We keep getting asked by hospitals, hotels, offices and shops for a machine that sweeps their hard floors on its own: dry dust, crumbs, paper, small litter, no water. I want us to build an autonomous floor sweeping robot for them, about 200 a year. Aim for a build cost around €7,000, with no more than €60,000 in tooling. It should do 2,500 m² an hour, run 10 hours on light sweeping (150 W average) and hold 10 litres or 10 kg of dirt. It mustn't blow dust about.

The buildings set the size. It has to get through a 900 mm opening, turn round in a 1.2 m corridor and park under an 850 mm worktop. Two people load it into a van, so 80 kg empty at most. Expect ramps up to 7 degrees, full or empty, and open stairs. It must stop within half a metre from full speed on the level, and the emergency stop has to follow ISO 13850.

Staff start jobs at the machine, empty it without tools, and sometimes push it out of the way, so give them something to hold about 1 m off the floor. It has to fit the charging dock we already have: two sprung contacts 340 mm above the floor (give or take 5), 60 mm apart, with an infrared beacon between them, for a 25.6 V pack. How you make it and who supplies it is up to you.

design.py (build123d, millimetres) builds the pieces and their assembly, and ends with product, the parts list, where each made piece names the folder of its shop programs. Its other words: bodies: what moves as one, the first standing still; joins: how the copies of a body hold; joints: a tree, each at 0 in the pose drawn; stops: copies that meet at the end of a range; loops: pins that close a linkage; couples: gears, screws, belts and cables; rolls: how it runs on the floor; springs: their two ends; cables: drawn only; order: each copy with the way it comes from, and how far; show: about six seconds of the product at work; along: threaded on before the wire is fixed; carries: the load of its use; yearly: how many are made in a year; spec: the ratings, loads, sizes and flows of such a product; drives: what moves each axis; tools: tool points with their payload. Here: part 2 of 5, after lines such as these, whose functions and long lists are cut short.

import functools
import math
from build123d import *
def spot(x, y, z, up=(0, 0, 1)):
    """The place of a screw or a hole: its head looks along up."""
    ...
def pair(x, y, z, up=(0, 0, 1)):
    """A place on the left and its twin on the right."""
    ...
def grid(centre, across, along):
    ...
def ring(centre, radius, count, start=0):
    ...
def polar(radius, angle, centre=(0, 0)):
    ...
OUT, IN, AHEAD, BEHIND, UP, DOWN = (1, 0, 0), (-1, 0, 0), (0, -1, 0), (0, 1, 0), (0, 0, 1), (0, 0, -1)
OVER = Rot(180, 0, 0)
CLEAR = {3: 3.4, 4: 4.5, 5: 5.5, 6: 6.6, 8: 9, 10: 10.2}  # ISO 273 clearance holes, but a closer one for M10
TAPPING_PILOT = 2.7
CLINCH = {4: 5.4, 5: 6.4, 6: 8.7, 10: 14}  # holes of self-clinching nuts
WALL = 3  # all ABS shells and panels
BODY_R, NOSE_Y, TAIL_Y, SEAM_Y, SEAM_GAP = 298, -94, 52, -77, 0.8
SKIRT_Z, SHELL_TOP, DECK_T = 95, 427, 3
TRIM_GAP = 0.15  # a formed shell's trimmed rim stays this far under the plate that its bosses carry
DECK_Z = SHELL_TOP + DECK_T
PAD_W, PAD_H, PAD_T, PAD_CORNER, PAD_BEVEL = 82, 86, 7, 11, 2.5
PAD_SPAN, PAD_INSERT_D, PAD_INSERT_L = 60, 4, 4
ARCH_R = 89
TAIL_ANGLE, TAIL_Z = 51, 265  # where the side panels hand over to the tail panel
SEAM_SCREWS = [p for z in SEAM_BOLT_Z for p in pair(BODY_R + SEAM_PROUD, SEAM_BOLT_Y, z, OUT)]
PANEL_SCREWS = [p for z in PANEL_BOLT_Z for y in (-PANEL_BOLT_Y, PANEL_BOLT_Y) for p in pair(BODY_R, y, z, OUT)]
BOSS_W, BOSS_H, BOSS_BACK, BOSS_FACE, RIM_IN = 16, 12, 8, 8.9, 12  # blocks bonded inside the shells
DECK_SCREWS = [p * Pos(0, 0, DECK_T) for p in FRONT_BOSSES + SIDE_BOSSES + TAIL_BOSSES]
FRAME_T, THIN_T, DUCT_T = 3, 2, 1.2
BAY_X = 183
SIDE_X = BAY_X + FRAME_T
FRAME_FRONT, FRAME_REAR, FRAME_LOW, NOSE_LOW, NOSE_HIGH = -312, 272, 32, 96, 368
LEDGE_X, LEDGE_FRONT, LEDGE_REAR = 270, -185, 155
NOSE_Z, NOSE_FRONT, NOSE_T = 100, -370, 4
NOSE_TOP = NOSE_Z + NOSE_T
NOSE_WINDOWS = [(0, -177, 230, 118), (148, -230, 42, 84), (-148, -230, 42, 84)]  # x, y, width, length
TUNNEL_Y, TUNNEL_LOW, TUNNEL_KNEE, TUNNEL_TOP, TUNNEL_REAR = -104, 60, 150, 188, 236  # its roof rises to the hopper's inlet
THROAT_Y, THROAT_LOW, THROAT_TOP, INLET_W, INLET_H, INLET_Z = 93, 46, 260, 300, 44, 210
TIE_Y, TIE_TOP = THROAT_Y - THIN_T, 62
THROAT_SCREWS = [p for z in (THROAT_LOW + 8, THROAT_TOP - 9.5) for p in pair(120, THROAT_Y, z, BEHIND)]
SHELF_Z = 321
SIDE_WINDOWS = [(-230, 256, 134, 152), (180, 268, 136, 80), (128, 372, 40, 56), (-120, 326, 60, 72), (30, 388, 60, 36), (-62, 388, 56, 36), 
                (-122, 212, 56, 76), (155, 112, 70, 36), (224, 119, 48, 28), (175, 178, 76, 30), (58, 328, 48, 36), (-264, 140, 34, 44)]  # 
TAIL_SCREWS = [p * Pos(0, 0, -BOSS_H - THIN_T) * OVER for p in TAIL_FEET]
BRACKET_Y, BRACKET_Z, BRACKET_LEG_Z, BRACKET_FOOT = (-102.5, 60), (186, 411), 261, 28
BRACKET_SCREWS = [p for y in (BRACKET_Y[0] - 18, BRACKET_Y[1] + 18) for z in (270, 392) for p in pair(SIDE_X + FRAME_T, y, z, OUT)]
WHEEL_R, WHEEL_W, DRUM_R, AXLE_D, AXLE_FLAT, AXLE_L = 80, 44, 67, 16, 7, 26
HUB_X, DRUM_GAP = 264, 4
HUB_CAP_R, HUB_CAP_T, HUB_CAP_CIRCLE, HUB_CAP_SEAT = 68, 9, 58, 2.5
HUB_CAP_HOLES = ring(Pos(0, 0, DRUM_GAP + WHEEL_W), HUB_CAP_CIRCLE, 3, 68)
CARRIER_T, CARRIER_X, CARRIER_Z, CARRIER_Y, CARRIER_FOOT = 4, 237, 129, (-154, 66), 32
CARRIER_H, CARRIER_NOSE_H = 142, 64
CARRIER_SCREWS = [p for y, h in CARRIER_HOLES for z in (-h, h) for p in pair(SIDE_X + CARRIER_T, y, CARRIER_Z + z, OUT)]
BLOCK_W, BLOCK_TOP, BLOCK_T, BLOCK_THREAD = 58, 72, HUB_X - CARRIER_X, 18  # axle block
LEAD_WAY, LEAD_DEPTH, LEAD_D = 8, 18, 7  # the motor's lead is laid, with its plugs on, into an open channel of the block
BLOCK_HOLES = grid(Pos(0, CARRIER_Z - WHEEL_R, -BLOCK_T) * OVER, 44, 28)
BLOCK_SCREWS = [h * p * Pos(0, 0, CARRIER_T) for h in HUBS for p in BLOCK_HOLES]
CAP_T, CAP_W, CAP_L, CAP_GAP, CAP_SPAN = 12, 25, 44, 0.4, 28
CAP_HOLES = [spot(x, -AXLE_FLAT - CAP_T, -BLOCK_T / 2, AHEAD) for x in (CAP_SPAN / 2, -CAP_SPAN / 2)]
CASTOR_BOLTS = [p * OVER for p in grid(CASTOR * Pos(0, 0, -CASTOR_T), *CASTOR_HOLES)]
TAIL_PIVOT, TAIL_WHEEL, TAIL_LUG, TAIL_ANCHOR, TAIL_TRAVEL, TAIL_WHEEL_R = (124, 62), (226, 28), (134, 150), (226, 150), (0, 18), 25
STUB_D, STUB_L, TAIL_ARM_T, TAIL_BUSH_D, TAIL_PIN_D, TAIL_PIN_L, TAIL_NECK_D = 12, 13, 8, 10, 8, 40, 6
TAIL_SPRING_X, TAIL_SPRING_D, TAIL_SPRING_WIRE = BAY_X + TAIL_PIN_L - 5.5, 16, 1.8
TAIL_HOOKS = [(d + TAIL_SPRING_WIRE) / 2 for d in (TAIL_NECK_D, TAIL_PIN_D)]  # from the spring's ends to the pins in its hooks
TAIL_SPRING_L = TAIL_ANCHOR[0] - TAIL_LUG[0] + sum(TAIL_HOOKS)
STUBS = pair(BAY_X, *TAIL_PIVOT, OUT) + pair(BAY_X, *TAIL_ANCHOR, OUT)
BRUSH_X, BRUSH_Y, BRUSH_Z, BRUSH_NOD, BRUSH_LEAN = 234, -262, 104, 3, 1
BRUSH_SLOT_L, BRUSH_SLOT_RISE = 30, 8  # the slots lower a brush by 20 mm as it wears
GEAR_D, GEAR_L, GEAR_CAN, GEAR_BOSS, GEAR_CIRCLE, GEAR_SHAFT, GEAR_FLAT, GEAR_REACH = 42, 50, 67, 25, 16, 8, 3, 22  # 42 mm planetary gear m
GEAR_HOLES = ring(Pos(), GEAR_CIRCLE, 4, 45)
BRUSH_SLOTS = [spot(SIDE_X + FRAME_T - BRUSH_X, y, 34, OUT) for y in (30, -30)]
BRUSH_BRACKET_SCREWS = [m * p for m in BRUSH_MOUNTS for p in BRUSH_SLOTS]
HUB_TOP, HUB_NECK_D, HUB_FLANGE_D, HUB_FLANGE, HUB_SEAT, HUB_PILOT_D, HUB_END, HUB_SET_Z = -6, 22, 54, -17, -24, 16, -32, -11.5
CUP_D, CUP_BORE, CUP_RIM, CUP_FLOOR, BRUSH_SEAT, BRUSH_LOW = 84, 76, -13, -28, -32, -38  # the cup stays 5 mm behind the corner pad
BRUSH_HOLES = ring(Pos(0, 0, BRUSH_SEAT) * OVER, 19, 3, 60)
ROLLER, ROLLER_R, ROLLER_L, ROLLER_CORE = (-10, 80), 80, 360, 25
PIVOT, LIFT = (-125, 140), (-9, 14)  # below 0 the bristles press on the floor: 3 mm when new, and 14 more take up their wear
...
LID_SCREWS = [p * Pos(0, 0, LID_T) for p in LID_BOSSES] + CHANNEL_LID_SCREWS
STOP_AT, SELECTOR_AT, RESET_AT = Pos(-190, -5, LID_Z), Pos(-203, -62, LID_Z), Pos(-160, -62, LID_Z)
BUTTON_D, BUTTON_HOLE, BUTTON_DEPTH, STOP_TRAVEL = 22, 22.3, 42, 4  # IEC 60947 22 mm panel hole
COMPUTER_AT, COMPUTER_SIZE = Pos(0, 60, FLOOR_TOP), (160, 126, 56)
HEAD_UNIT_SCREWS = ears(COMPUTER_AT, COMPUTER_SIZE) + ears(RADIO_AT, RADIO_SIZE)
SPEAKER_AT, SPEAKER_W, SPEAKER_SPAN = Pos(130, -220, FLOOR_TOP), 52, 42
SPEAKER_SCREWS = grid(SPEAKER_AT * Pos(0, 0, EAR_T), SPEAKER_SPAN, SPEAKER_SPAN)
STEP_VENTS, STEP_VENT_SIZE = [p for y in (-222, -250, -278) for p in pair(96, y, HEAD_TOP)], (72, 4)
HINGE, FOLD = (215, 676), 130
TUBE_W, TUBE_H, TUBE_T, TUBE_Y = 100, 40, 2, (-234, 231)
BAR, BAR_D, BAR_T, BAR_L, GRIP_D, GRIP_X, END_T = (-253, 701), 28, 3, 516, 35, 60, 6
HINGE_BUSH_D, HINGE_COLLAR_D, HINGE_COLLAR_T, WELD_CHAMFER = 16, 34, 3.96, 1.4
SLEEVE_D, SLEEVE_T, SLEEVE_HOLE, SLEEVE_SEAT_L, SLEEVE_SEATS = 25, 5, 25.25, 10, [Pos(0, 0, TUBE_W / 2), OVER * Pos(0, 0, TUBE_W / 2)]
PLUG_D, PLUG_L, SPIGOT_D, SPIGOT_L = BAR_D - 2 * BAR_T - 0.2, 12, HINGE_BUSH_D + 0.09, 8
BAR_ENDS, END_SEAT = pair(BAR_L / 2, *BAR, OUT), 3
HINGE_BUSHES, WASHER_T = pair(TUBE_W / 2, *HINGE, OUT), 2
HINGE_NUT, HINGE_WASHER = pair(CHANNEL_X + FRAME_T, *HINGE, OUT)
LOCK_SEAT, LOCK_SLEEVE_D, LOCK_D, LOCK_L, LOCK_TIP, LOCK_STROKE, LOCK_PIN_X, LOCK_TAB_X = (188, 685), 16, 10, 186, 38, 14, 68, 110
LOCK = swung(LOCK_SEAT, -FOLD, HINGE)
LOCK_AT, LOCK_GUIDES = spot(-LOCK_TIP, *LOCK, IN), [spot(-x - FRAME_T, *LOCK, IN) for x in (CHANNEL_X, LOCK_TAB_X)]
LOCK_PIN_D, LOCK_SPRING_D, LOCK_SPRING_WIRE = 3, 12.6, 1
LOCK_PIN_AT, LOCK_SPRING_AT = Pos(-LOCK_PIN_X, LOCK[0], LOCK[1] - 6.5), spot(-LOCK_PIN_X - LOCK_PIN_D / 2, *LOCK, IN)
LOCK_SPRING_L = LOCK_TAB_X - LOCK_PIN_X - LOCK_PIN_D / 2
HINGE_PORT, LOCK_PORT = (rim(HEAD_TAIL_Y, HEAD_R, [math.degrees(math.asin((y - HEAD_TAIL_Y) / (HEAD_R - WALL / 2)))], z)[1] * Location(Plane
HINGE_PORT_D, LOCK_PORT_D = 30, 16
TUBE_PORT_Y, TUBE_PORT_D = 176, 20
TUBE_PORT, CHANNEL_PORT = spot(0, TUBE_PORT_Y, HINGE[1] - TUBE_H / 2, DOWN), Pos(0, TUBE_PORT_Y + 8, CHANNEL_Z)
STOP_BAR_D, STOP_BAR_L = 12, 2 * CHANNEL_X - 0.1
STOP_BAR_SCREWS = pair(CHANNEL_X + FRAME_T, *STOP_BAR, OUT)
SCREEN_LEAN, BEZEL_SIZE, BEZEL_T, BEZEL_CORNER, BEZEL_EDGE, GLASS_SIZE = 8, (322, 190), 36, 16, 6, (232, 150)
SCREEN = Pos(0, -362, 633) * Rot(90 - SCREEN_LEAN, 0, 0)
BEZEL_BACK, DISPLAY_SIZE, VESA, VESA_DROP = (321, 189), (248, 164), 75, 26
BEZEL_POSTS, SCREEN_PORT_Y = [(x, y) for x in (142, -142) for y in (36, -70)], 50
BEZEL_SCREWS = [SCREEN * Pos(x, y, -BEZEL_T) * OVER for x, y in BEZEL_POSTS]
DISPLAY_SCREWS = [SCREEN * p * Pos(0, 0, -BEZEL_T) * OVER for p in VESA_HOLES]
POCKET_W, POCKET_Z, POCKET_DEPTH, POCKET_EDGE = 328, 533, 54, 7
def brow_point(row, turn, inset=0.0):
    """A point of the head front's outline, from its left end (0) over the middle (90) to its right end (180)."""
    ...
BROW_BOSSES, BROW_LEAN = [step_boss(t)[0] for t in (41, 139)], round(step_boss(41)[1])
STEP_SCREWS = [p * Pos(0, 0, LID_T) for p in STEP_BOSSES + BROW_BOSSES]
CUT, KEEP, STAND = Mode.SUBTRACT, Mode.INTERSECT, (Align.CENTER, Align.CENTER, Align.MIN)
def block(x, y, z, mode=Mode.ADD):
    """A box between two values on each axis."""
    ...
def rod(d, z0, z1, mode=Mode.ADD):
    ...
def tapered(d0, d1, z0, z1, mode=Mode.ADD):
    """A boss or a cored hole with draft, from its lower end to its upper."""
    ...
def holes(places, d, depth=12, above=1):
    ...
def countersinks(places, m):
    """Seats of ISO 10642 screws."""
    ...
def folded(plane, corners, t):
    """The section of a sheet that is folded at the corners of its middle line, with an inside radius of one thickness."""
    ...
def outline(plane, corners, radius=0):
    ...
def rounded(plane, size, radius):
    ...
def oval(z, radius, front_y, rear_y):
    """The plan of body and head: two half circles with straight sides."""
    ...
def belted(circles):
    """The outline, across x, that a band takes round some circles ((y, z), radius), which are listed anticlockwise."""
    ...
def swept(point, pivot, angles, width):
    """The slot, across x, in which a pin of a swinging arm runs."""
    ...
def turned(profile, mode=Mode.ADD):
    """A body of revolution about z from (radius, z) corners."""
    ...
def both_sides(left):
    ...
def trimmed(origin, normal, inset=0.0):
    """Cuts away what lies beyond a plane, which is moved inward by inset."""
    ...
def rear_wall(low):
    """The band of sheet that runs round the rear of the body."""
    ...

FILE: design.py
@functools.cache
def side_panel():
    with BuildPart() as panel:
        rear_wall(SKIRT_Z)
        trimmed((0, SEAM_Y + SEAM_GAP, 0), AHEAD)
        trimmed((0, TAIL_Y, 0), (*polar(1, TAIL_ANGLE + 90), 0), SEAM_GAP / 2)
        trimmed((0, 0, 0), IN)
        holes([spot(BODY_R, 0, WHEEL_R, OUT)], 2 * ARCH_R)
        holes(PANEL_SCREWS, 6.5)
        holes(LAMPS, LAMP_HOLE)
    return panel.part


def make_left_panel():
    with BuildPart() as panel:
        add(side_panel())
        extrude(rounded(Plane(DOOR_AT), DOOR_OPENING, 4), amount=-WALL, mode=CUT)
        holes([FINGER_AT], FINGER_D)
    return panel.part


def make_right_panel():
    with BuildPart() as panel:
        add(side_panel())
        mirror(about=Plane.YZ, mode=Mode.REPLACE)
    return panel.part


def make_tail_panel():
    with BuildPart() as panel:
        rear_wall(TAIL_Z)
        for angle in (TAIL_ANGLE - 90, 270 - TAIL_ANGLE):
            trimmed((0, TAIL_Y, 0), (*polar(1, angle), 0), SEAM_GAP / 2)
        for angle in VENT_ANGLES:  # the fan's exhaust
            extrude(rounded(Plane(Pos(0, TAIL_Y, VENT_Z) * Rot(0, 0, angle) * Pos(BODY_R, 0) * Location(Plane.YZ)), (5, 40), 99), amount=6, both=True, mode=CUT)
        holes(REAR_SONARS, SONAR_D + 0.4)
        for width, low, high in ((DOCK_SIZE[0], DOCK_Z - DOCK_SIZE[1] / 2, DOCK_Z + DOCK_SIZE[1] / 2), (BRIDGE_TAB, TAIL_Z, BRIDGE_TOP + 1)):  # for the dock's block and the latch
            reach = math.degrees(math.asin((width / 2 + 1) / (BODY_R - WALL)))
            wedge = [(0, TAIL_Y), polar(400, 90 - reach, (0, TAIL_Y)), polar(400, 90 + reach, (0, TAIL_Y))]
            extrude(outline(Plane.XY.offset(low - 0.5), wedge), amount=high - low + 1, dir=UP, mode=CUT)
    return panel.part


def make_shell_boss():
    with BuildPart() as boss:
        block((-BOSS_BACK, BOSS_FACE), (-BOSS_W / 2, BOSS_W / 2), (-BOSS_H, 0))
        rod(4, -BOSS_H, 0, CUT)
    return boss.part


def make_brow_boss():
    with BuildPart() as boss:
        block((-BOSS_BACK, 2 * BOSS_FACE), (-BOSS_W / 2, BOSS_W / 2), (-BOSS_H, 0))
        trimmed((BOSS_FACE, 0, 0), (1, 0, math.tan(math.radians(BROW_LEAN))))
        rod(4, -BOSS_H, 0, CUT)
    return boss.part


def make_corner_pad():
    with BuildPart() as pad:
        extrude(rounded(Plane.XY, (PAD_W, PAD_H), PAD_CORNER), amount=PAD_T)
        chamfer(pad.edges().group_by(Axis.Z)[-1], PAD_BEVEL)
        holes(grid(OVER, PAD_SPAN, 0), PAD_INSERT_D, PAD_INSERT_L + 0.5)
    return pad.part


def window(size):
    with BuildPart() as pane:
        extrude(rounded(Plane.XY, size, 99), amount=WINDOW_T)
    return pane.part


def make_chin_window():
    return window(CHIN_WINDOW)


def make_head_window():
    return window(HEAD_WINDOW)


def make_sonar_bezel():
    with BuildPart() as bezel:
        extrude(rounded(Plane.XY.offset(-1), SONAR_BEZEL, 99), amount=3.5)
        fillet(bezel.edges().group_by(Axis.Z)[-1], 1.5)
        with Locations((0, 0, -BODY_R)):
            Cylinder(BODY_R + 0.2, 100, rotation=(90, 0, 0), mode=CUT)
        holes([Pos(0, y) for y in (SONAR_SPAN / 2, -SONAR_SPAN / 2)], SONAR_D + 0.2, 5, 5)
    return bezel.part


def make_service_flap():
    """Built on the panel's face: x runs rearward, y up, z outward. Two swan necks reach its concealed pins."""
    with BuildPart() as flap:
        extrude(rounded(Plane.XY.offset(DOOR_GAP), DOOR_SIZE, 10), amount=WALL)
        fillet(flap.edges().group_by(Axis.Z)[-1], 1.5)
        with BuildSketch(Plane.YZ.offset(DOOR_NECK_X), Plane.YZ.offset(-DOOR_NECK_X)):
            with Locations(DOOR_AXIS):
                Circle(DOOR_NECK[1])
                Circle(DOOR_NECK[0], mode=CUT)
                Polygon((0, 0), polar(60, 152), polar(60, 205), polar(60, 257), align=None, mode=KEEP)
                Rectangle(DOOR_NECK[1] - 0.5, 7.8, rotation=255, align=(Align.MIN, Align.CENTER))
                Circle(4)
                Circle(1.7, mode=CUT)
        extrude(amount=6, both=True)
        with Locations((0, MAGNET_Y)):
            rod(10, -WALL, 1)
            rod(6.2, -WALL, 0, CUT)
    return flap.part


def make_service_well():
    with BuildPart() as well:
        extrude(rounded(Plane(Pos(0, WELL_RISE, -WALL)), WELL_SIZE, 4), amount=WALL - WELL_DEPTH)
        extrude(rounded(Plane(Pos(0, WELL_RISE, -WALL)), [s - 2 * WELL_T for s in WELL_SIZE], 2), amount=WALL + WELL_T - WELL_DEPTH, mode=CUT)
        block((-6, 6), (WELL_RISE - WELL_SIZE[1] / 2, MAGNET_Y + 5), (-WALL - 6, -WALL - 0.3))
        holes([Pos(0, MAGNET_Y, -WALL)], 6.2, 3.3)
        holes([DOOR_AT.inverse() * SOCKET_AT], BUTTON_HOLE)
        holes([DOOR_AT.inverse() * ISOLATOR_AT], ISOLATOR_COLLAR[0] + 0.6)
        holes([DOOR_AT.inverse() * p for p in ISOLATOR_SCREWS], CLEAR[4])
        holes([DOOR_AT.inverse() * p for p in DOOR_PINS], 3.1, 1, 4)
    return well.part


def make_deck():
    with BuildPart() as deck:
        extrude(oval(SHELL_TOP, BODY_R, NOSE_Y, TAIL_Y), amount=DECK_T)
        holes([Pos(0, LIDAR_Y, DECK_Z)], LIDAR_WELL)
        holes(DUCT_PORTS, DUCT_PORT_D)
        countersinks(DECK_SCREWS + CRADLE_SCREWS + SADDLE_SCREWS, 4)
        holes(POST_SCREWS, 5)
        holes(DUCT_SCREWS, 3)
    return deck.part


def make_lidar_cradle():
    low, high = LIDAR_Z - THIN_T / 2, SHELL_TOP - LIDAR_SEAL_T - THIN_T / 2
    with BuildPart() as cradle:
        corners = both_sides([(-CRADLE_SIZE[0] / 2, high), (-42, high), (-42, low)])
        extrude(folded(Plane.XZ.offset(-CRADLE_AT.position.Y), corners, THIN_T), amount=CRADLE_SIZE[1] / 2, both=True)
        holes(CRADLE_SCREWS, CLINCH[4])
        holes(LIDAR_SCREWS, CLEAR[3])
    return cradle.part


def make_lidar_seal():  # hugs the lidar under the deck, and keeps dust and spills off the boards
    with BuildPart() as seal:
        extrude(rounded(Plane.XY, CRADLE_SIZE, 4), amount=LIDAR_SEAL_T)
        extrude(rounded(Plane(Pos(0, LIDAR_Y - CRADLE_AT.position.Y)), (LIDAR_W - 0.4, LIDAR_W - 0.4), 17.8), amount=LIDAR_SEAL_T, mode=CUT)
        holes([CRADLE_AT.inverse() * p * Pos(0, 0, 1) for p in CRADLE_SCREWS], CLEAR[4])
    return seal.part


def make_post():
    high = POST_H
    with BuildPart() as post:
        turned([(0, 0), (POST_FLANGE_D / 2, 0), (POST_FLANGE_D / 2, POST_FLANGE_T - 0.5), (POST_FLANGE_D / 2 - 0.5, POST_FLANGE_T), (POST_D / 2, POST_FLANGE_T),
                (POST_D / 2, high - 0.5), (POST_D / 2 - 0.5, high), (0, high)])
        rod(8, high - POST_THREAD, high, CUT)
        rod(6.8, high - POST_THREAD - 4, high, CUT)
        holes(POST_HOLES, CLEAR[4])
    return post.part


def make_cable_duct():
    with BuildPart() as duct:
        extrude(rounded(Plane.XY, DUCT_SIZE, 4) - rounded(Plane.XY, [s - 2 * THIN_T for s in DUCT_SIZE], 2), amount=DUCT_H)
    return duct.part


def make_duct_foot():
    with BuildPart() as foot:
        extrude(rounded(Plane.XY, (DUCT_SIZE[0] + 32, DUCT_SIZE[1] + 10), 5), amount=THIN_T)
        extrude(rounded(Plane.XY, [s - 2 * THIN_T for s in DUCT_SIZE], 2), amount=THIN_T, mode=CUT)
        holes([DUCT_AT.inverse() * p for p in DUCT_SCREWS], CLEAR[3])
    return foot.part


# ======== head


def brow_face(row, inset=0.0):
    """The head front's outline, which runs on past the step as far as its forming tool does."""
    points, past = {turn: brow_point(row, turn, inset) for turn in range(0, 181, 10)}, math.degrees(TRIM / HEAD_R)
    points = {-past: points[0] + (BROW_DRAFT * TRIM, TRIM, 0), **points, 180 + past: points[180] + (-BROW_DRAFT * TRIM, TRIM, 0)}
    curve = Edge.make_spline(list(points.values()), parameters=list(points))
    return Face(Wire([curve, Edge.make_line(curve @ 1, curve @ 0)]))


@functools.cache
def head_body(inset, past):
    """The solid that the head front encloses (inset 0) or is drawn over (inset WALL, and longer by past): leaning brow, chamfer and screen pocket."""
    onward = lambda row, other, z: (z, *(u + (v - u) * (z - row[0]) / (other[0] - row[0]) for u, v in zip(row[1:], other[1:])))
    low, crease, high = onward(BROW[0], BROW[1], BROW[0][0] - past), BROW[1], onward(BROW[2], BROW[1], BROW[2][0] + past)
    low = (low[0], low[1], low[2] - 0.42 * inset, low[3] + 0.01 * inset)
    high = (*high[:3], high[3] + 0.0035 * inset)
    crease = (crease[0] + 0.26 * inset, crease[1], crease[2] - 0.1 * inset, crease[3])
    floor = SCREEN * Pos(0, 0, -POCKET_DEPTH - inset)
    with BuildPart() as pocket:
        for y, flare in ((-290, -2), (-420, 5)):
            wide = flare + inset
            with BuildSketch(Plane.XZ.offset(-y)):
                with Locations((0, POCKET_Z - wide + 100)):
                    RectangleRounded(POCKET_W + 2 * wide, 200, BEZEL_CORNER + 3 + wide)
        loft(ruled=True)
        split(bisect_by=Plane(floor))
    with BuildPart() as body:
        loft([brow_face(row, inset) for row in (low, crease, high)], ruled=True)
        fillet(body.edges().filter_by_position(Axis.Z, crease[0] - 0.5, crease[0] + 0.5).sort_by(SortBy.LENGTH)[-1], BROW_EDGE - inset)
        add(pocket.part, mode=CUT)
        brink = [e for e in body.edges(Select.NEW) if e.center().Z < high[0] - 1 and (floor.inverse() * Pos(e @ 0.5)).position.Z > 1]
        fillet(brink, POCKET_EDGE - inset)
    return body.part


def make_head_front():  # a piece of its own, bonded to the head wall
    with BuildPart() as shell:
        add(head_body(0, 0))
        trimmed((0, STEP_Y, 0), BEHIND)
        add(head_body(WALL, TRIM), mode=CUT)
        trimmed((0, STEP_Y, FLOOR_Z), (0, BROW_RISE, -1))
        trimmed((0, 0, HEAD_TOP), UP, TRIM_GAP)
        extrude(rounded(Plane(HEAD_PANE * Pos(0, 0, -3)), [s + 0.4 for s in HEAD_WINDOW], 99), amount=15, mode=CUT)
    return shell.part


def riser(drop):
    """The side view of what lies ahead of and above the lid's slope, moved rearward by drop."""
    return outline(Plane.YZ, [(STEP_Y + drop, STEP_Z), (STEP_Y + drop + RISER_RUN + 2.5, LID_Z + 4), (STEP_Y - 20, LID_Z + 4), (STEP_Y - 20, STEP_Z)])


def make_head_wall():
    with BuildPart() as wall:
        extrude(oval(FLOOR_Z, HEAD_R, 2 * STEP_Y, HEAD_TAIL_Y) - oval(FLOOR_Z, HEAD_R - WALL, 2 * STEP_Y, HEAD_TAIL_Y), amount=WALL_TOP - FLOOR_Z)
        trimmed((0, STEP_Y + 0.3, 0), AHEAD)
        extrude(riser(0.3), amount=HEAD_R, both=True, mode=CUT)
        holes([HINGE_PORT], HINGE_PORT_D)
        holes([LOCK_PORT], LOCK_PORT_D)
    return wall.part


def make_lap_strip():
    with BuildPart() as strip:
        extrude(rounded(Plane.XY, LAP_SIZE, 4), amount=WALL)
    return strip.part


def make_head_floor():
    edge, middle = HEAD_R - WALL - 0.5, FLOOR_Z + FLOOR_T / 2
    a, b = ((HEAD_CAMERA * Pos(0, v, -FLOOR_T / 2)).position for v in (0, 11))
    root = a.Y + (b.Y - a.Y) * (middle - a.Z) / (b.Z - a.Z)
    with BuildPart() as floor:
        extrude(oval(FLOOR_Z, edge, 2 * STEP_Y, HEAD_TAIL_Y), amount=FLOOR_T)
        trimmed((0, STEP_Y + 1, 0), AHEAD)
        extrude(outline(Plane.XY.offset(FLOOR_Z), both_sides([(-260, 0), (-260, -170), (-236, -250), (-190, -312), (-120, root + 5)]), 12), amount=FLOOR_T)
        extrude(folded(Plane.YZ, [(root + 20, middle), (root, middle), (b.Y, b.Z)], FLOOR_T), amount=36, both=True)  # the camera's tab
        holes(DUCT_PORTS, DUCT_PORT_D)
        for x in range(-60, 61, 20):  # air for the computer
            extrude(rounded(Plane(Pos(x, 205, FLOOR_Z)), (6, 70), 99), amount=FLOOR_T, mode=CUT)
        extrude(rounded(Plane(COMPUTER_AT), [s - 22 for s in COMPUTER_SIZE[:2]], 10), amount=-FLOOR_T, mode=CUT)  # its base is cooled from below
        holes([SPEAKER_AT] + ring(SPEAKER_AT, 13, 6), 8)
        holes(HEAD_BOLTS, 9.5)
        holes(FLOOR_SCREWS, 5)
        holes(RIB_SCREWS, CLEAR[5])
        holes(HEAD_CAMERA_SCREWS, CLEAR[3], 5)
        holes(HEAD_UNIT_SCREWS + SPEAKER_SCREWS, 3)
    return floor.part


def make_head_rib():
    low, high, web = FRAME_T / 2, RIB_H - FRAME_T / 2, RIB_WEB
    with BuildPart() as rib:
        extrude(folded(Plane.YZ, [(web - RIB_FLANGE, low), (web, low), (web, high), (web - RIB_FLANGE, high)], FRAME_T), amount=RIB_W / 2, both=True)
        extrude(outline(Plane.XZ, both_sides([(-RIB_W / 2, 0), (-RIB_W / 2, 22), (-CHANNEL_X, RIB_H - 10), (-CHANNEL_X, RIB_H)])), amount=RIB_FLANGE, both=True, mode=KEEP)
        extrude(outline(Plane.XZ.offset(-web), both_sides([(65 - RIB_W / 2, 22), (-36, RIB_H - 37)]), 8), amount=FRAME_T, both=True, mode=CUT)
        holes(RIB_FEET + RIB_HEADS, CLINCH[5])
    return rib.part


def make_handle_channel():
    low, high, side = CHANNEL_Z - FRAME_T / 2, WALL_TOP - FRAME_T / 2, CHANNEL_X + FRAME_T / 2
    with BuildPart() as channel:
        extrude(folded(Plane.XZ.offset(-STEP_Y - 2), both_sides([(-CHANNEL_FLANGE, high), (-side, high), (-side, low)]), FRAME_T), amount=STEP_Y + 2 - CHANNEL_REAR - FRAME_T)
        extrude(outline(Plane.YZ, [(STEP_Y, CHANNEL_Z + 5), (STEP_Y + 4, CHANNEL_Z + 5), (STEP_Y + 27, WALL_TOP - 9), (STEP_Y + 27, LID_Z), (STEP_Y, LID_Z)]), amount=100, both=True, mode=CUT)
        block((-70, 70), (CHANNEL_REAR - 7, 300), (600, CHANNEL_Z + 6), CUT)
        extrude(folded(Plane.YZ, [(CHANNEL_REAR - 20, low), (CHANNEL_REAR + FRAME_T / 2, low), (CHANNEL_REAR + FRAME_T / 2, WALL_TOP - 1)], FRAME_T), amount=CHANNEL_X - 5, both=True)
        holes([CHANNEL_PORT], DUCT_PORT_D)
        tab = -LOCK_TAB_X - FRAME_T / 2
        extrude(folded(Plane.XZ.offset(-LOCK[0]), [(5 - CHANNEL_FLANGE, high), (tab, high), (tab, LOCK[1] - 12)], FRAME_T), amount=12, both=True)  # guides the lock bolt
        holes(LOCK_GUIDES, CLEAR[10], FRAME_T + 1)
        slot = Plane(Pos(-LOCK_PIN_X - LOCK_STROKE / 2, LOCK[0], WALL_TOP))
        extrude(rounded(slot, (LOCK_STROKE + LOCK_PIN_D + 0.2, LOCK_PIN_D + 0.4), 99), amount=-FRAME_T, mode=CUT)
        holes([HINGE_NUT], CLINCH[10])
        holes([HINGE_WASHER], CLEAR[10])
        holes(STOP_BAR_SCREWS, CLEAR[5], 5)
        holes(CHANNEL_SCREWS, CLEAR[5])
        holes(CHANNEL_LID_SCREWS, CLINCH[4])
    return channel.part


def make_lid():
    middle, foot = LID_Z - LID_T / 2, STEP_Y - 1.5
    with BuildPart() as lid:
        extrude(folded(Plane.YZ, [(400, middle), (foot + RISER_RUN, middle), (foot, STEP_Z + 0.4)], LID_T), amount=HEAD_R + 10, both=True)
        extrude(oval(STEP_Z - 5, HEAD_R, 2 * STEP_Y, HEAD_TAIL_Y), amount=80, mode=KEEP)
        extrude(rounded(Plane(Pos(0, CHANNEL_REAR - 250, STEP_Z - 5)), (2 * CHANNEL_X, 500), 3), amount=80, mode=CUT)
        holes([STOP_AT, SELECTOR_AT, RESET_AT], BUTTON_HOLE)
        holes(LID_SCREWS, 5)
    return lid.part


def make_step_plate():
    pocket = (SCREEN * Pos(0, 14, -POCKET_DEPTH)).position.Y
    with BuildPart() as plate:
        extrude(brow_face(BROW[2]), amount=LID_T, dir=UP)
        trimmed((0, STEP_Y, 0), BEHIND)
        extrude(rounded(Plane(Pos(0, pocket - 50, HEAD_TOP)), (POCKET_W, 100), 2), amount=LID_T, mode=CUT)
        for place in STEP_VENTS:
            extrude(rounded(Plane(place.position), STEP_VENT_SIZE, 99), amount=LID_T, mode=CUT)
        holes(STEP_SCREWS, 5)
    return plate.part


# ======== folding handle


def make_handle_arm():
    with BuildPart() as arm:
        section = Plane((0, TUBE_Y[0], HINGE[1]), OUT, BEHIND)
        extrude(rounded(section, (TUBE_W, TUBE_H), 3) - rounded(section, (TUBE_W - 2 * TUBE_T, TUBE_H - 2 * TUBE_T), 1), amount=TUBE_Y[1] - TUBE_Y[0])
        holes(HINGE_BUSHES, SLEEVE_HOLE)
        with Locations(*HINGE_BUSHES):  # the sleeve's welds lie in these chamfers, and are dressed flush
            tapered(SLEEVE_HOLE, SLEEVE_HOLE + 2 * WELD_CHAMFER, -WELD_CHAMFER, 0, CUT)
        holes(pair(TUBE_W / 2, *LOCK_SEAT, OUT), LOCK_SLEEVE_D + 0.25)
        holes([TUBE_PORT], TUBE_PORT_D)
    return arm.part


def make_hinge_sleeve():  # keeps the hinge bolt from crushing the arm
    with BuildPart() as tube:
        rod(SLEEVE_D, -TUBE_W / 2, TUBE_W / 2)
        rod(SLEEVE_D - 2 * SLEEVE_T, -TUBE_W / 2, TUBE_W / 2, CUT)
        holes(SLEEVE_SEATS, HINGE_BUSH_D, SLEEVE_SEAT_L)
    return tube.part


def make_lock_sleeve():
    with BuildPart() as tube:
        rod(LOCK_SLEEVE_D, -TUBE_W / 2, TUBE_W / 2)
        rod(LOCK_D, -TUBE_W / 2, TUBE_W / 2, CUT)
        holes(SLEEVE_SEATS[:1], LOCK_D + 0.5, LOCK_STROKE + 2)
    return tube.part


def make_lock_bolt():
    with BuildPart() as bolt:
        turned([(0, 0), (LOCK_D / 2 - 1, 0), (LOCK_D / 2, 2), (LOCK_D / 2, LOCK_L), (0, LOCK_L)])
        holes([LOCK_AT.inverse() * LOCK_PIN_AT], LOCK_PIN_D, 0, 2 * LOCK_D)
        holes([Pos(0, 0, LOCK_L)], 6, 12)
        holes([Pos(0, 0, LOCK_L)], 5, 16)
    return bolt.part


def make_lock_spring():  # presses with 12 N, and with 23 N when the bolt is pulled
    return sleeve(LOCK_SPRING_D, LOCK_SPRING_D - 2 * LOCK_SPRING_WIRE, 0, LOCK_SPRING_L)


def make_handle_cheek():
    low, high = ((SCREEN * Pos(0, v, -BEZEL_T)).position for v in (32, 82))
    with BuildPart() as cheek:
        corners = [(low.Y, low.Z), (TUBE_Y[0] + 50, low.Z + 3), (TUBE_Y[0] + 50, HINGE[1] + 14), (BAR[0] + 16, BAR[1] + 19), (BAR[0] - 16, BAR[1] + 19), (high.Y, high.Z)]
        extrude(outline(Plane.YZ, corners), amount=FRAME_T, dir=OUT)
        holes([spot(FRAME_T, *BAR, OUT)], BAR_D + 0.3)
    return cheek.part


def make_handlebar():
    with BuildPart() as bar:
        rod(BAR_D, -BAR_L / 2, BAR_L / 2)
        rod(BAR_D - 2 * BAR_T, -BAR_L / 2, BAR_L / 2, CUT)
    return bar.part


def make_grip():
    with BuildPart() as grip:
        rod(GRIP_D, 0, BAR_L / 2 - GRIP_X)
        rod(BAR_D, 0, BAR_L / 2 - GRIP_X, CUT)
    return grip.part


def make_bar_plug():
    with BuildPart() as plug:
        turned([(0, -PLUG_L), (PLUG_D / 2 - 1, -PLUG_L), (PLUG_D / 2, 1 - PLUG_L), (PLUG_D / 2, 0), (0, 0)])
        rod(6, -PLUG_L, 0, CUT)
    return plug.part


def make_bar_end():
    with BuildPart() as end:
        turned([(0, 0), (GRIP_D / 2, 0), (GRIP_D / 2, END_T - 3), (GRIP_D / 2 - 3, END_T), (0, END_T)])
        rod(12, END_SEAT, END_T, CUT)
        rod(CLEAR[6], 0, END_T, CUT)
    return end.part


def make_screen_bezel():
    """Built on its front face: x across, y up, z toward the viewer."""
    back, inner = Plane.XY.offset(-BEZEL_T), [s - 2 * WELL_T for s in BEZEL_BACK]
    with BuildPart() as bezel:
        loft([rounded(Plane.XY.offset(-BEZEL_EDGE), BEZEL_SIZE, BEZEL_CORNER), rounded(back, BEZEL_BACK, BEZEL_CORNER - 0.5)], ruled=True)
        extrude(rounded(Plane.XY, BEZEL_SIZE, BEZEL_CORNER), amount=-BEZEL_EDGE)
        fillet(bezel.edges().group_by(Axis.Z)[-1], BEZEL_EDGE - 0.01)
        extrude(rounded(back, inner, BEZEL_CORNER - 3), amount=BEZEL_T - WALL, taper=0.6, mode=CUT)
        fillet(bezel.edges().filter_by_position(Axis.Z, -WALL - 0.1, -WALL + 0.1), BEZEL_EDGE - WALL)
        extrude(rounded(Plane.XY, [s + 0.6 for s in GLASS_SIZE], 5), amount=-WALL, mode=CUT)
        with Locations(*[Pos(x, y) for x, y in BEZEL_POSTS]):
            tapered(6.6, 7.2, FRAME_T - BEZEL_T, -WALL)
            tapered(TAPPING_PILOT + 0.3, TAPPING_PILOT - 0.2, FRAME_T - BEZEL_T, -WALL - 2, CUT)
    return bezel.part


def make_screen_back():
    with BuildPart() as plate:
        extrude(rounded(Plane.XY.offset(-BEZEL_T), [s - 2 * WELL_T - 1 for s in BEZEL_BACK], BEZEL_CORNER - 3), amount=FRAME_T)
        holes([SCREEN.inverse() * p for p in BEZEL_SCREWS + DISPLAY_SCREWS], CLEAR[4])
        holes([spot(0, SCREEN_PORT_Y, -BEZEL_T, DOWN)], TUBE_PORT_D)
    return plate.part


def make_hinge_bush():
    spigot = SPIGOT_D / 2
    with BuildPart() as bush:
        turned([(0, -SPIGOT_L), (spigot - 0.6, -SPIGOT_L), (spigot, 0.6 - SPIGOT_L), (spigot, 0), (HINGE_COLLAR_D / 2, 0), (HINGE_COLLAR_D / 2, HINGE_COLLAR_T), (0, HINGE_COLLAR_T)])
        rod(CLEAR[10], -SPIGOT_L, HINGE_COLLAR_T, CUT)
    return bush.part


def make_stop_bar():
    half = STOP_BAR_L / 2
    with BuildPart() as bar:
        rod(STOP_BAR_D, -half, half)
        ends = [spot(0, 0, half), spot(0, 0, -half, DOWN)]
        holes(ends, 5, 12)
        holes(ends, 4.2, 16)
    return bar.part

# ======== welded frame


@functools.cache
def side_plate():
    middle, ledge = BAY_X + FRAME_T / 2, SHELL_TOP - FRAME_T / 2
    side = [(TUNNEL_Y - 1, 60), (TUNNEL_Y - 1, FRAME_LOW), (THROAT_Y + 7, FRAME_LOW), (142, 46), (160, 84), (248, 84), (FRAME_REAR, 120), (FRAME_REAR, SHELF_Z + 14), (LEDGE_REAR + 22, SHELF_Z + 14),
            (LEDGE_REAR, SHELL_TOP - 12), (LEDGE_REAR, DECK_Z), (LEDGE_FRONT, DECK_Z), (LEDGE_FRONT, SHELL_TOP - 12), (LEDGE_FRONT - 50, NOSE_HIGH), (FRAME_FRONT, NOSE_HIGH),
            (FRAME_FRONT, NOSE_LOW), (TUNNEL_Y - 30, NOSE_LOW)]
    with BuildPart() as plate:
        extrude(folded(Plane.XZ, [(middle, 0), (middle, ledge), (LEDGE_X, ledge)], FRAME_T), amount=400, both=True)
        extrude(outline(Plane.YZ, side, 3), amount=400, both=True, mode=KEEP)
        with BuildSketch(Plane.YZ.offset(BAY_X)):
            for y, z, length, height in SIDE_WINDOWS:
                with Locations((y, z)):
                    RectangleRounded(length, height, 10)
        extrude(amount=FRAME_T, mode=CUT)
        extrude(rounded(Plane(Pos(LEDGE_X - 41, (LEDGE_FRONT + LEDGE_REAR) / 2, SHELL_TOP)), (58, 190), 10), amount=-FRAME_T, mode=CUT)
        extrude(swept(ROLLER, PIVOT, LIFT, SHAFT_D + 5), amount=SIDE_X, dir=OUT, mode=CUT)
        extrude(swept(TAIL_LUG, TAIL_PIVOT, TAIL_TRAVEL, TAIL_PIN_D + 0.4), amount=SIDE_X, dir=OUT, mode=CUT)  # its ends stop the tail arm
        holes(BUSHES, BUSH_D)
        holes(STUBS, STUB_D + 0.2, 0, FRAME_T)
        holes(CARRIER_SCREWS + BRUSH_BRACKET_SCREWS, CLINCH[6])
        holes(BRACKET_SCREWS, CLINCH[5])
        holes(POST_SCREWS, CLINCH[4])
        holes(SKIRT_SCREWS + CLIFF_FOOT_SCREWS[8:], 3)
        holes(TRAY_SCREWS + RAIL_SCREWS, CLEAR[5])
    return plate.part


def make_left_side_plate():
    with BuildPart() as plate:
        add(side_plate())
        extrude(swept(MOTOR, PIVOT, LIFT, MOTOR_D + 5), amount=SIDE_X, dir=OUT, mode=CUT)
    return plate.part


def make_right_side_plate():
    with BuildPart() as plate:
        add(side_plate())
        mirror(about=Plane.YZ, mode=Mode.REPLACE)
        holes([ANCHOR_SCREW], CLEAR[6])
        extrude(rounded(Plane((-BAY_X, MOTOR[0], TUNNEL_REAR + 32), AHEAD, IN), (120, 68), 10), amount=FRAME_T, mode=CUT)
    return plate.part


def make_nose_plate():
    with BuildPart() as plate:
        extrude(outline(Plane.XY.offset(NOSE_Z), both_sides([(-BAY_X, TUNNEL_Y), (-BAY_X, FRAME_FRONT), (-112, NOSE_FRONT)]), 2), amount=NOSE_T, dir=UP)
        for x, y, *size in NOSE_WINDOWS:
            extrude(rounded(Plane(Pos(x, y, NOSE_Z)), size, 15), amount=NOSE_T, mode=CUT)
        holes(CASTOR_BOLTS, CLEAR[8])
        holes(BATTERY_SCREWS, CLEAR[6])
        holes(CLIFF_FOOT_SCREWS[:4], 3)
        holes(CAMERA_BRACKET_SCREWS, 4)
    return plate.part


def make_camera_bracket():
    foot, web = NOSE_TOP + FRAME_T / 2, CHIN_CAMERA.position.Y + FRAME_T / 2
    with BuildPart() as bracket:
        extrude(folded(Plane.YZ, [(CHIN_CAMERA.position.Y + 24, foot), (web, foot), (web, CHIN_CAMERA.position.Z + 12)], FRAME_T), amount=36, both=True)
        holes(CAMERA_BRACKET_SCREWS, CLEAR[4])
        holes(CHIN_CAMERA_SCREWS, CLEAR[3])
    return bracket.part


def cliff_bracket(fold, sensor):
    """Built on the face that carries it."""
    angle, reach = fold
    with BuildPart() as bracket:
        extrude(folded(Plane.YZ, [(-CLIFF_FOOT, THIN_T / 2), (0, THIN_T / 2), polar(reach + 11, angle, (0, THIN_T / 2))], THIN_T), amount=CLIFF_SPAN / 2 + 5, both=True)
        holes(CLIFF_FOOT_HOLES, CLEAR[3], THIN_T)
        holes(grid(sensor, CLIFF_SPAN, 0), CLEAR[3], THIN_T)
        holes([sensor], 12, THIN_T)
    return bracket.part


def make_nose_cliff_bracket():
    return cliff_bracket(NOSE_FOLD, NOSE_CLIFF)


def make_side_cliff_bracket():
    return cliff_bracket(SIDE_FOLD, SIDE_CLIFF)


def make_tunnel():
    front, top, rear = TUNNEL_Y + DUCT_T / 2, TUNNEL_TOP - DUCT_T / 2, TIE_Y - DUCT_T / 2
    with BuildPart() as tunnel:
        corners = [(front, TUNNEL_LOW), (front, TUNNEL_KNEE), (front + top - TUNNEL_KNEE, top), (rear, TUNNEL_REAR - DUCT_T / 2), (rear, THROAT_TOP)]
        extrude(folded(Plane.YZ, corners, DUCT_T), amount=BAY_X, both=True)
        holes(FLAP_SCREWS, CLEAR[3])
        holes(THROAT_SCREWS[2:], CLINCH[4], 4)
    return tunnel.part


def make_throat_plate():
    """Four thumb screws free it. The roller is then cleaned, turned by hand and unscrewed through the hopper's bay, with the robot on its wheels."""
    with BuildPart() as plate:
        extrude(rounded(Plane((0, THROAT_Y, (THROAT_LOW + THROAT_TOP) / 2), OUT, AHEAD), (2 * HOPPER_X, THROAT_TOP - THROAT_LOW), 3), amount=THIN_T)
        extrude(rounded(Plane((0, THROAT_Y, INLET_Z), OUT, AHEAD), (INLET_W, INLET_H), 10), amount=THIN_T, mode=CUT)
        for s in (1, -1):
            extrude(rounded(Plane((s * BAY_X, THROAT_Y, sum(RAIL_Z) / 2), OUT, AHEAD), (2 * (BAY_X - RAIL_X) + 3, RAIL_Z[1] - RAIL_Z[0] + 2), 1), amount=THIN_T, mode=CUT)
        holes(THROAT_SCREWS, 5)
    return plate.part


def make_filter_shelf():
    middle = SHELF_Z + THIN_T / 2
    with BuildPart() as shelf:
        extrude(folded(Plane.YZ, [(THROAT_Y - 4, SHELF_Z + 20), (THROAT_Y - 4, middle), (340, middle)], THIN_T), amount=BAY_X, both=True)
        corners = both_sides([(-BAY_X - 9, 0), (-BAY_X - 9, FRAME_REAR - 12), (-130, 313), (-106, 324), (-80, FRAME_REAR)])
        extrude(outline(Plane.XY.offset(SHELF_Z), corners, 4), amount=30, both=True, mode=KEEP)
        extrude(rounded(Plane(Pos(0, FILTER_Y, SHELF_Z)), FILTER_WINDOW, 10), amount=THIN_T, mode=CUT)
        holes(PILLAR_SCREWS, CLEAR[4])
        holes(HANGERS, CLEAR[6])
        holes(HOOD_SCREWS, CLINCH[4])
        holes(TAIL_SCREWS, 5)
    return shelf.part


def make_rear_tie():
    with BuildPart() as tie:
        block((-BAY_X, BAY_X), (TIE_Y - FRAME_T, TIE_Y), (FRAME_LOW, TIE_TOP))
        holes(LIP_SCREWS, CLEAR[3])
        holes(THROAT_SCREWS[:2], CLINCH[4])
    return tie.part


def make_latch_bridge():
    """A triangle above the hopper, whose upright tab carries the latch. It holds the reed switch, so it is not magnetic."""
    middle, tab, half = BRIDGE_Z + FRAME_T / 2, LATCH_AT.position.Y - FRAME_T / 2, BRIDGE_TAB / 2
    with BuildPart() as bridge:
        extrude(outline(Plane.XY.offset(BRIDGE_Z), both_sides([(-BAY_X, BRIDGE_Y), (-BAY_X, FRAME_REAR - 1), (-half, tab - 12)])), amount=FRAME_T, dir=UP)
        extrude(folded(Plane.YZ, [(tab - 20, middle), (tab, middle), (tab, BRIDGE_TOP)], FRAME_T), amount=half, both=True)
        extrude(outline(Plane.XY.offset(BRIDGE_Z), both_sides([(-150, BRIDGE_Y + 12), (-half, tab - 36)]), 4), amount=FRAME_T, dir=UP, mode=CUT)
        holes([LATCH_AT], CLINCH[6])
        holes([REED_AT], 8)
    return bridge.part


def make_tail_wheel_stub():
    with BuildPart() as stub:
        rod(STUB_D, 0, STUB_L)
        rod(6, 0, STUB_L, CUT)
    return stub.part


def make_tail_arm():
    with BuildPart() as arm:
        for end in (TAIL_WHEEL, TAIL_LUG):
            extrude(belted([(TAIL_PIVOT, 13), (end, 10)]), amount=TAIL_ARM_T, dir=OUT)
        fillet(arm.edges().filter_by(Axis.X).sort_by_distance((0, TAIL_PIVOT[0] + 16, TAIL_PIVOT[1] + 12))[0], 8)
        for centre, d in ((TAIL_PIVOT, TAIL_BUSH_D), (TAIL_LUG, TAIL_PIN_D), (TAIL_WHEEL, 6)):
            holes([spot(TAIL_ARM_T, *centre, OUT)], d)
    return arm.part


def make_tail_spring():  # pulls with 58 N, and with 105 N at the end of the arm's travel
    with BuildPart() as spring:
        add(sleeve(TAIL_SPRING_D, TAIL_SPRING_D - 2 * TAIL_SPRING_WIRE, 0, TAIL_SPRING_L))
        holes([spot(0, 0, z, BEHIND) for z in (TAIL_HOOKS[0], TAIL_SPRING_L - TAIL_HOOKS[1])], TAIL_PIN_D + 2, TAIL_SPRING_D, TAIL_SPRING_D)  # its hooks
    return spring.part


def make_hopper_rail():
    with BuildPart() as rail:
        block((0, BAY_X - RAIL_X), RAIL_Y, RAIL_Z)
        holes([Pos(-RAIL_X - FRAME_T, 0, 0) * p for p in RAIL_SCREWS[::2]], 5, BAY_X - RAIL_X)
    return rail.part


def side_bracket():
    foot, web = SIDE_X + FRAME_T / 2, BODY_R - WALL - FRAME_T / 2
    front, rear = BRACKET_Y
    with BuildPart() as bracket:
        corners = [(foot, front - BRACKET_FOOT), (foot, front), (web, front), (web, rear), (foot, rear), (foot, rear + BRACKET_FOOT)]
        extrude(folded(Plane.XY.offset(BRACKET_Z[0]), corners, FRAME_T), amount=BRACKET_Z[1] - BRACKET_Z[0], dir=UP)
        for y in ((front - 40, front + 5.5), (rear - 5.5, rear + 40)):
            block((0, BODY_R), y, (0, BRACKET_LEG_Z), CUT)
        extrude(rounded(Plane(DOOR_AT * Pos(0, WELL_RISE)), [s + 3 for s in WELL_SIZE], 5), amount=-10, mode=CUT)
        extrude(rounded(Plane(((foot + web) / 2, 0, 332), OUT, BEHIND), (56, 116), 14), amount=120, both=True, mode=CUT)  # cable ways
        holes([FINGER_AT], FINGER_D)
        holes(SEAM_SCREWS + PANEL_SCREWS, CLINCH[5])
        holes(BRACKET_SCREWS, 6)
    return bracket.part


def make_left_side_bracket():
    return side_bracket()


def make_right_side_bracket():
    with BuildPart() as bracket:
        add(side_bracket())
        mirror(about=Plane.YZ, mode=Mode.REPLACE)
    return bracket.part


def make_electronics_tray():
    side, middle = BAY_X - FRAME_T / 2, TRAY_Z - FRAME_T / 2
    with BuildPart() as tray:
        extrude(folded(Plane.XZ.offset(-TRAY_Y[0]), [(TRAY_EDGE, middle), (side, middle), (side, TRAY_Z + TRAY_RISE)], FRAME_T), amount=TRAY_Y[0] - TRAY_Y[1])
        holes([Pos(x, y, TRAY_Z) for x, y in TRAY_PORTS], PORT_D)
        for place, size in ((SERVO_AT, SERVO_SIZE), (CONTROL_AT, BOARD_SIZE), (POWER_AT, BOARD_SIZE)):  # air from below
            extrude(rounded(Plane(place), (size[0] - 26, size[1] - 26), 10), amount=-BOARD_RISE - FRAME_T, mode=CUT)
        holes(STANDOFFS, 4.2, 1, 5)
        holes(UNIT_SCREWS, 3)
        holes(TRAY_SCREWS[::2], CLINCH[5])
        for place in TRAY_SLOTS:
            extrude(rounded(Plane(place), (CLEAR[4] + 4, CLEAR[4]), 99), amount=-FRAME_T, mode=CUT)
    return tray.part


def make_tray_bracket():
    side, middle = FRAME_T / 2 - BAY_X, TRAY_Z - 1.5 * FRAME_T
    with BuildPart() as bracket:
        extrude(folded(Plane.XZ, [(side, TRAY_Z + TRAY_RISE), (side, middle), (TRAY_SLOT_X + 8, middle)], FRAME_T), amount=12, both=True)
        holes([Pos(0, -TRAY_BOLT_Y[0]) * TRAY_SCREWS[1]], CLINCH[5])
        holes([Pos(TRAY_SLOT_X, 0, TRAY_Z)], 4)
    return bracket.part


def board():
    with BuildPart() as plate:
        extrude(rounded(Plane.XY, BOARD_SIZE, BOARD_CORNER), amount=BOARD_T)
        holes([Pos(x, y, BOARD_T) for x, y in BOARD_HOLES], 3.2)
    return plate.part


def make_control_board():
    return board()


def make_power_board():
    return board()


# ======== wheels and side brushes


def make_wheel_carrier():  # built about its middle height, so that one piece serves both sides
    foot, web = SIDE_X + CARRIER_T / 2, CARRIER_X - CARRIER_T / 2
    front, rear = CARRIER_Y
    with BuildPart() as carrier:
        corners = [(foot, front - CARRIER_FOOT), (foot, front), (web, front), (web, rear), (foot, rear), (foot, rear + CARRIER_FOOT)]
        extrude(folded(Plane.XY, corners, CARRIER_T), amount=CARRIER_H / 2, both=True)
        for s in (1, -1):
            wedge = [(front - 50, s * CARRIER_NOSE_H / 2), (front + 20, s * CARRIER_NOSE_H / 2), (-55, s * CARRIER_H / 2), (-55, s * CARRIER_H), (front - 50, s * CARRIER_H)]
            extrude(outline(Plane.YZ, wedge), amount=CARRIER_X, dir=OUT, mode=CUT)
        extrude(rounded(Plane((CARRIER_X, -88, 0), BEHIND, OUT), (84, 44), 99), amount=-CARRIER_T, mode=CUT)
        for z in (44, -44):
            extrude(rounded(Plane((CARRIER_X, 5, z), BEHIND, OUT), (80, 22), 99), amount=-CARRIER_T, mode=CUT)
        holes([Pos(0, 0, -CARRIER_Z) * p for p in CARRIER_SCREWS], CLEAR[6])
        holes(CARRIER_TAPS, 3)
        countersinks([Pos(0, 0, -CARRIER_Z) * p for p in BLOCK_SCREWS], 5)
    return carrier.part


def make_axle_block():  # built on the axle: y up, z outward
    with BuildPart() as grip:
        extrude(rounded(Plane(Pos(0, (BLOCK_TOP + CAP_GAP - AXLE_FLAT) / 2)), (BLOCK_W, BLOCK_TOP + AXLE_FLAT - CAP_GAP), 5), amount=-BLOCK_T)
        extrude(rounded(Plane(Pos(0, -AXLE_D / 2)), (AXLE_D, 2 * AXLE_D), 99), amount=-BLOCK_T, mode=CUT)
        holes(BLOCK_HOLES, 5, BLOCK_THREAD)
        holes(BLOCK_HOLES, 4.2, BLOCK_THREAD + 4)
        holes(CAP_HOLES, 6, CAP_T + 16)
        holes(CAP_HOLES, 5, CAP_T + 20)
        block((-LEAD_WAY / 2, LEAD_WAY / 2), (0, BLOCK_TOP), (-LEAD_DEPTH, 0), CUT)
    return grip.part


def make_axle_cap():
    with BuildPart() as cap:
        block((-CAP_L / 2, CAP_L / 2), (-AXLE_FLAT - CAP_T, -AXLE_FLAT), (-(BLOCK_T + CAP_W) / 2, (CAP_W - BLOCK_T) / 2))
        holes(CAP_HOLES, CLEAR[6])
    return cap.part


def make_hub_cap():
    seat, r, wall, badge = DRUM_GAP + WHEEL_W, HUB_CAP_R, HUB_CAP_SEAT, 19
    top = seat + HUB_CAP_T
    with BuildPart() as cap:
        with BuildSketch(Plane.XZ):
            with BuildLine():
                Polyline((badge, top), (0, top), (0, top - wall), (badge, top - wall))
                RadiusArc((badge, top - wall), (r - 3.4, seat + 3), 600)
                Polyline((r - 3.4, seat + 3), (r - wall, seat + 2), (r - wall + 0.1, seat), (r, seat), (r, seat + 3))
                ThreePointArc((r, seat + 3), (r - 1, seat + 4.8), (r - 3, seat + 5.6))
                RadiusArc((r - 3, seat + 5.6), (badge, top), -600)
            make_face()
            with Locations((badge, top)):
                Rectangle(1.2, 1.6, mode=CUT)
        revolve(axis=Axis.Z)
        with Locations(*HUB_CAP_HOLES):
            tapered(15.6, 16, 0, 4.8)
            tapered(10, 10.6, HUB_CAP_SEAT, HUB_CAP_T, CUT)
        holes(HUB_CAP_HOLES, CLEAR[4], 1, HUB_CAP_T)
    return cap.part


def make_brush_bracket():
    leg, slope = SIDE_X + FRAME_T / 2 - BRUSH_X, math.tan(math.radians(BRUSH_LEAN))
    lean = Rot(0, BRUSH_LEAN, 0)
    with BuildPart() as bracket:
        extrude(folded(Plane.XZ, [(leg, 64), (leg, -leg * slope - FRAME_T / 2), (25, -25 * slope - FRAME_T / 2)], FRAME_T), amount=41, both=True)
        for s in (1, -1):
            extrude(outline(Plane(lean), [(leg + 14, s * 42), (10, s * 24), (26, s * 10), (26, s * 42)]), amount=6, both=True, mode=CUT)
        holes([lean], GEAR_BOSS + 0.2)
        holes([lean * p for p in GEAR_HOLES], CLEAR[4])
        for place in BRUSH_SLOTS:  # slots that set the brush's height
            extrude(rounded(Plane(place.position + (0, 0, BRUSH_SLOT_RISE), BEHIND, OUT), (CLEAR[6], BRUSH_SLOT_L), 99), amount=-FRAME_T, mode=CUT)
    return bracket.part


def make_brush_hub():
    with BuildPart() as hub:
        turned([(0, HUB_TOP), (HUB_NECK_D / 2 - 0.5, HUB_TOP), (HUB_NECK_D / 2, HUB_TOP - 0.5), (HUB_NECK_D / 2, HUB_FLANGE), (HUB_FLANGE_D / 2, HUB_FLANGE), (HUB_FLANGE_D / 2, HUB_SEAT),
                (HUB_PILOT_D / 2 - 0.05, HUB_SEAT), (HUB_PILOT_D / 2 - 0.05, HUB_END + 0.6), (HUB_PILOT_D / 2 - 0.65, HUB_END), (0, HUB_END)])
        rod(GEAR_SHAFT, HUB_END, HUB_TOP, CUT)
        holes([spot(HUB_NECK_D / 2, 0, HUB_SET_Z, OUT)], 6, HUB_NECK_D / 2)
        holes(BRUSH_HOLES, 5, 16)
    return hub.part


def make_brush_cup():
    """Its rim keeps threads and hair off the motor's shaft."""
    r, pilot = CUP_D / 2, HUB_PILOT_D / 2 + 0.15
    with BuildPart() as cup:
        turned([(pilot, HUB_SEAT), (CUP_BORE / 2, HUB_SEAT), (CUP_BORE / 2, CUP_RIM), (r - 2, CUP_RIM), (r, CUP_RIM - 4), (r, CUP_FLOOR + 2), (r - 2, CUP_FLOOR), (pilot, CUP_FLOOR)])
        holes(BRUSH_HOLES, CLEAR[5])
    return cup.part


# ======== roller unit


def roller_arm(third):
    extrude(belted([(PIVOT, ARM_PIVOT_R), (ROLLER, ARM_ROLLER_R), third]).moved(Pos(ARM_X, 0, 0)), amount=ARM_T, dir=OUT)
    holes([spot(ARM_X, *ROLLER, IN)], BEARING_SEAT, BEARING_W)
    holes([spot(ARM_X, *ROLLER, IN)], BEARING_LIP, ARM_T)
    holes([spot(ARM_X, *PIVOT, IN)], CROSS_END_D, ARM_T)
    holes(CROSS_PINS, CROSS_PIN_SEAT, CROSS_PIN_L + 3)


def make_drive_arm():
    with BuildPart() as arm:
        roller_arm((MOTOR, ARM_MOTOR_R))
        block((ARM_X, ARM_X + ARM_STEP), (-200, 100), (MOTOR[1] - MOTOR_D / 2 - TENSION, 400), CUT)
        holes([spot(ARM_OUT, *ARM_WINDOW[0], OUT)], ARM_WINDOW[1], ARM_T)
        holes(GUARD_SCREWS, 4, ARM_T + GUARD_T)
        for place, d in [(MOTOR_AT, MOTOR_BOSS + 0.9)] + [(p, CLEAR[5]) for p in MOTOR_SCREWS]:  # slots that tension the belt
            extrude(rounded(Plane(place), (d, d + TENSION), 99), amount=ARM_T, both=True, mode=CUT)
    return arm.part


def make_belt_guard():
    middle = GUARD_H - GUARD_T / 2
    with BuildPart() as guard:
        with BuildSketch(Plane.XY.offset(GUARD_H)):
            Polygon(*GUARD_RIM, align=None)
            offset(amount=-1.5 * GUARD_T)
        extrude(amount=GUARD_T, dir=DOWN)
        for edge, length in GUARD_EDGES:
            end = [(0, GUARD_T / 2), (GUARD_FOOT, GUARD_T / 2)] if edge is GUARD_FRONT else [(0, GUARD_GAP)]
            extrude(folded(edge, [(-4, middle), (0, middle), *end], GUARD_T), amount=length / 2 - 3, both=True)
        holes(GUARD_HOLES, CLEAR[4], GUARD_T)
    return guard.part


def make_lift_arm():
    with BuildPart() as arm:
        roller_arm((LUG, ARM_LUG_R))
        mirror(about=Plane.YZ, mode=Mode.REPLACE)
        holes([LUG_SCREW], 6, ARM_T)
    return arm.part


def shaft(d, end_d, left, right):
    """A bar between the arms' inner faces, with a journal at each end."""
    r = end_d / 2
    turned([(0, right), (r - 0.8, right), (r, right + 0.8), (r, -ARM_X), (d / 2, -ARM_X), (d / 2, ARM_X), (r, ARM_X), (r, left - 0.8), (r - 0.8, left), (0, left)])


def make_roller_shaft():
    with BuildPart() as bar:
        shaft(SHAFT_D, JOURNAL_SEAT, PULLEY_X + PULLEY_L, -ARM_OUT)
        turned([(PULLEY_SEAT / 2, ARM_OUT), (SHAFT_D, ARM_OUT), (SHAFT_D, PULLEY_X + PULLEY_L), (PULLEY_SEAT / 2, PULLEY_X + PULLEY_L)], CUT)
        extrude(rounded(Plane((0, JOURNAL_D / 2 - KEY_SINK, KEY_X), UP, BEHIND), (KEY_L, KEY_W), 99), amount=KEY_W, mode=CUT)
        holes([ROLLER_AT.inverse() * p for p in ROLLER_SCREWS], CLEAR[6], 40)
    return bar.part


def make_cross_shaft():
    with BuildPart() as bar:
        shaft(CROSS_D, CROSS_END_D - 0.02, ARM_OUT, -ARM_OUT)
        holes([PIVOT_AT.inverse() * p for p in CROSS_PINS], CROSS_PIN, 40)
    return bar.part


def make_lift_spacer():
    with BuildPart() as spacer:
        rod(SPACER_D, 0, SPACER_L)
        rod(SPACER_BORE, 0, SPACER_L, CUT)
    return spacer.part


def skirt(length, bolts, hang, t):
    """Built on its line of screws. Slotted holes take up wear."""
    extrude(rounded(Plane(Pos(0, (STRIP_W / 2 + 1 - hang) / 2)), (length, STRIP_W / 2 + 1 + hang), 2), amount=t)
    for x in bolts:
        extrude(rounded(Plane(Pos(x, 0)), (CLEAR[3], 9), 99), amount=t, mode=CUT)


def slits(hang, length, t):
    for x in range(-150, 151, 30):
        extrude(rounded(Plane(Pos(x, -hang)), (3, 2 * length), 99), amount=t, mode=CUT)


def arm_notch():
    """Room for a roller arm at its lowest."""
    extrude(rounded(Plane(Pos(0, 19)), (ARM_NOTCH, 40), 8), amount=RUBBER_T, mode=CUT)
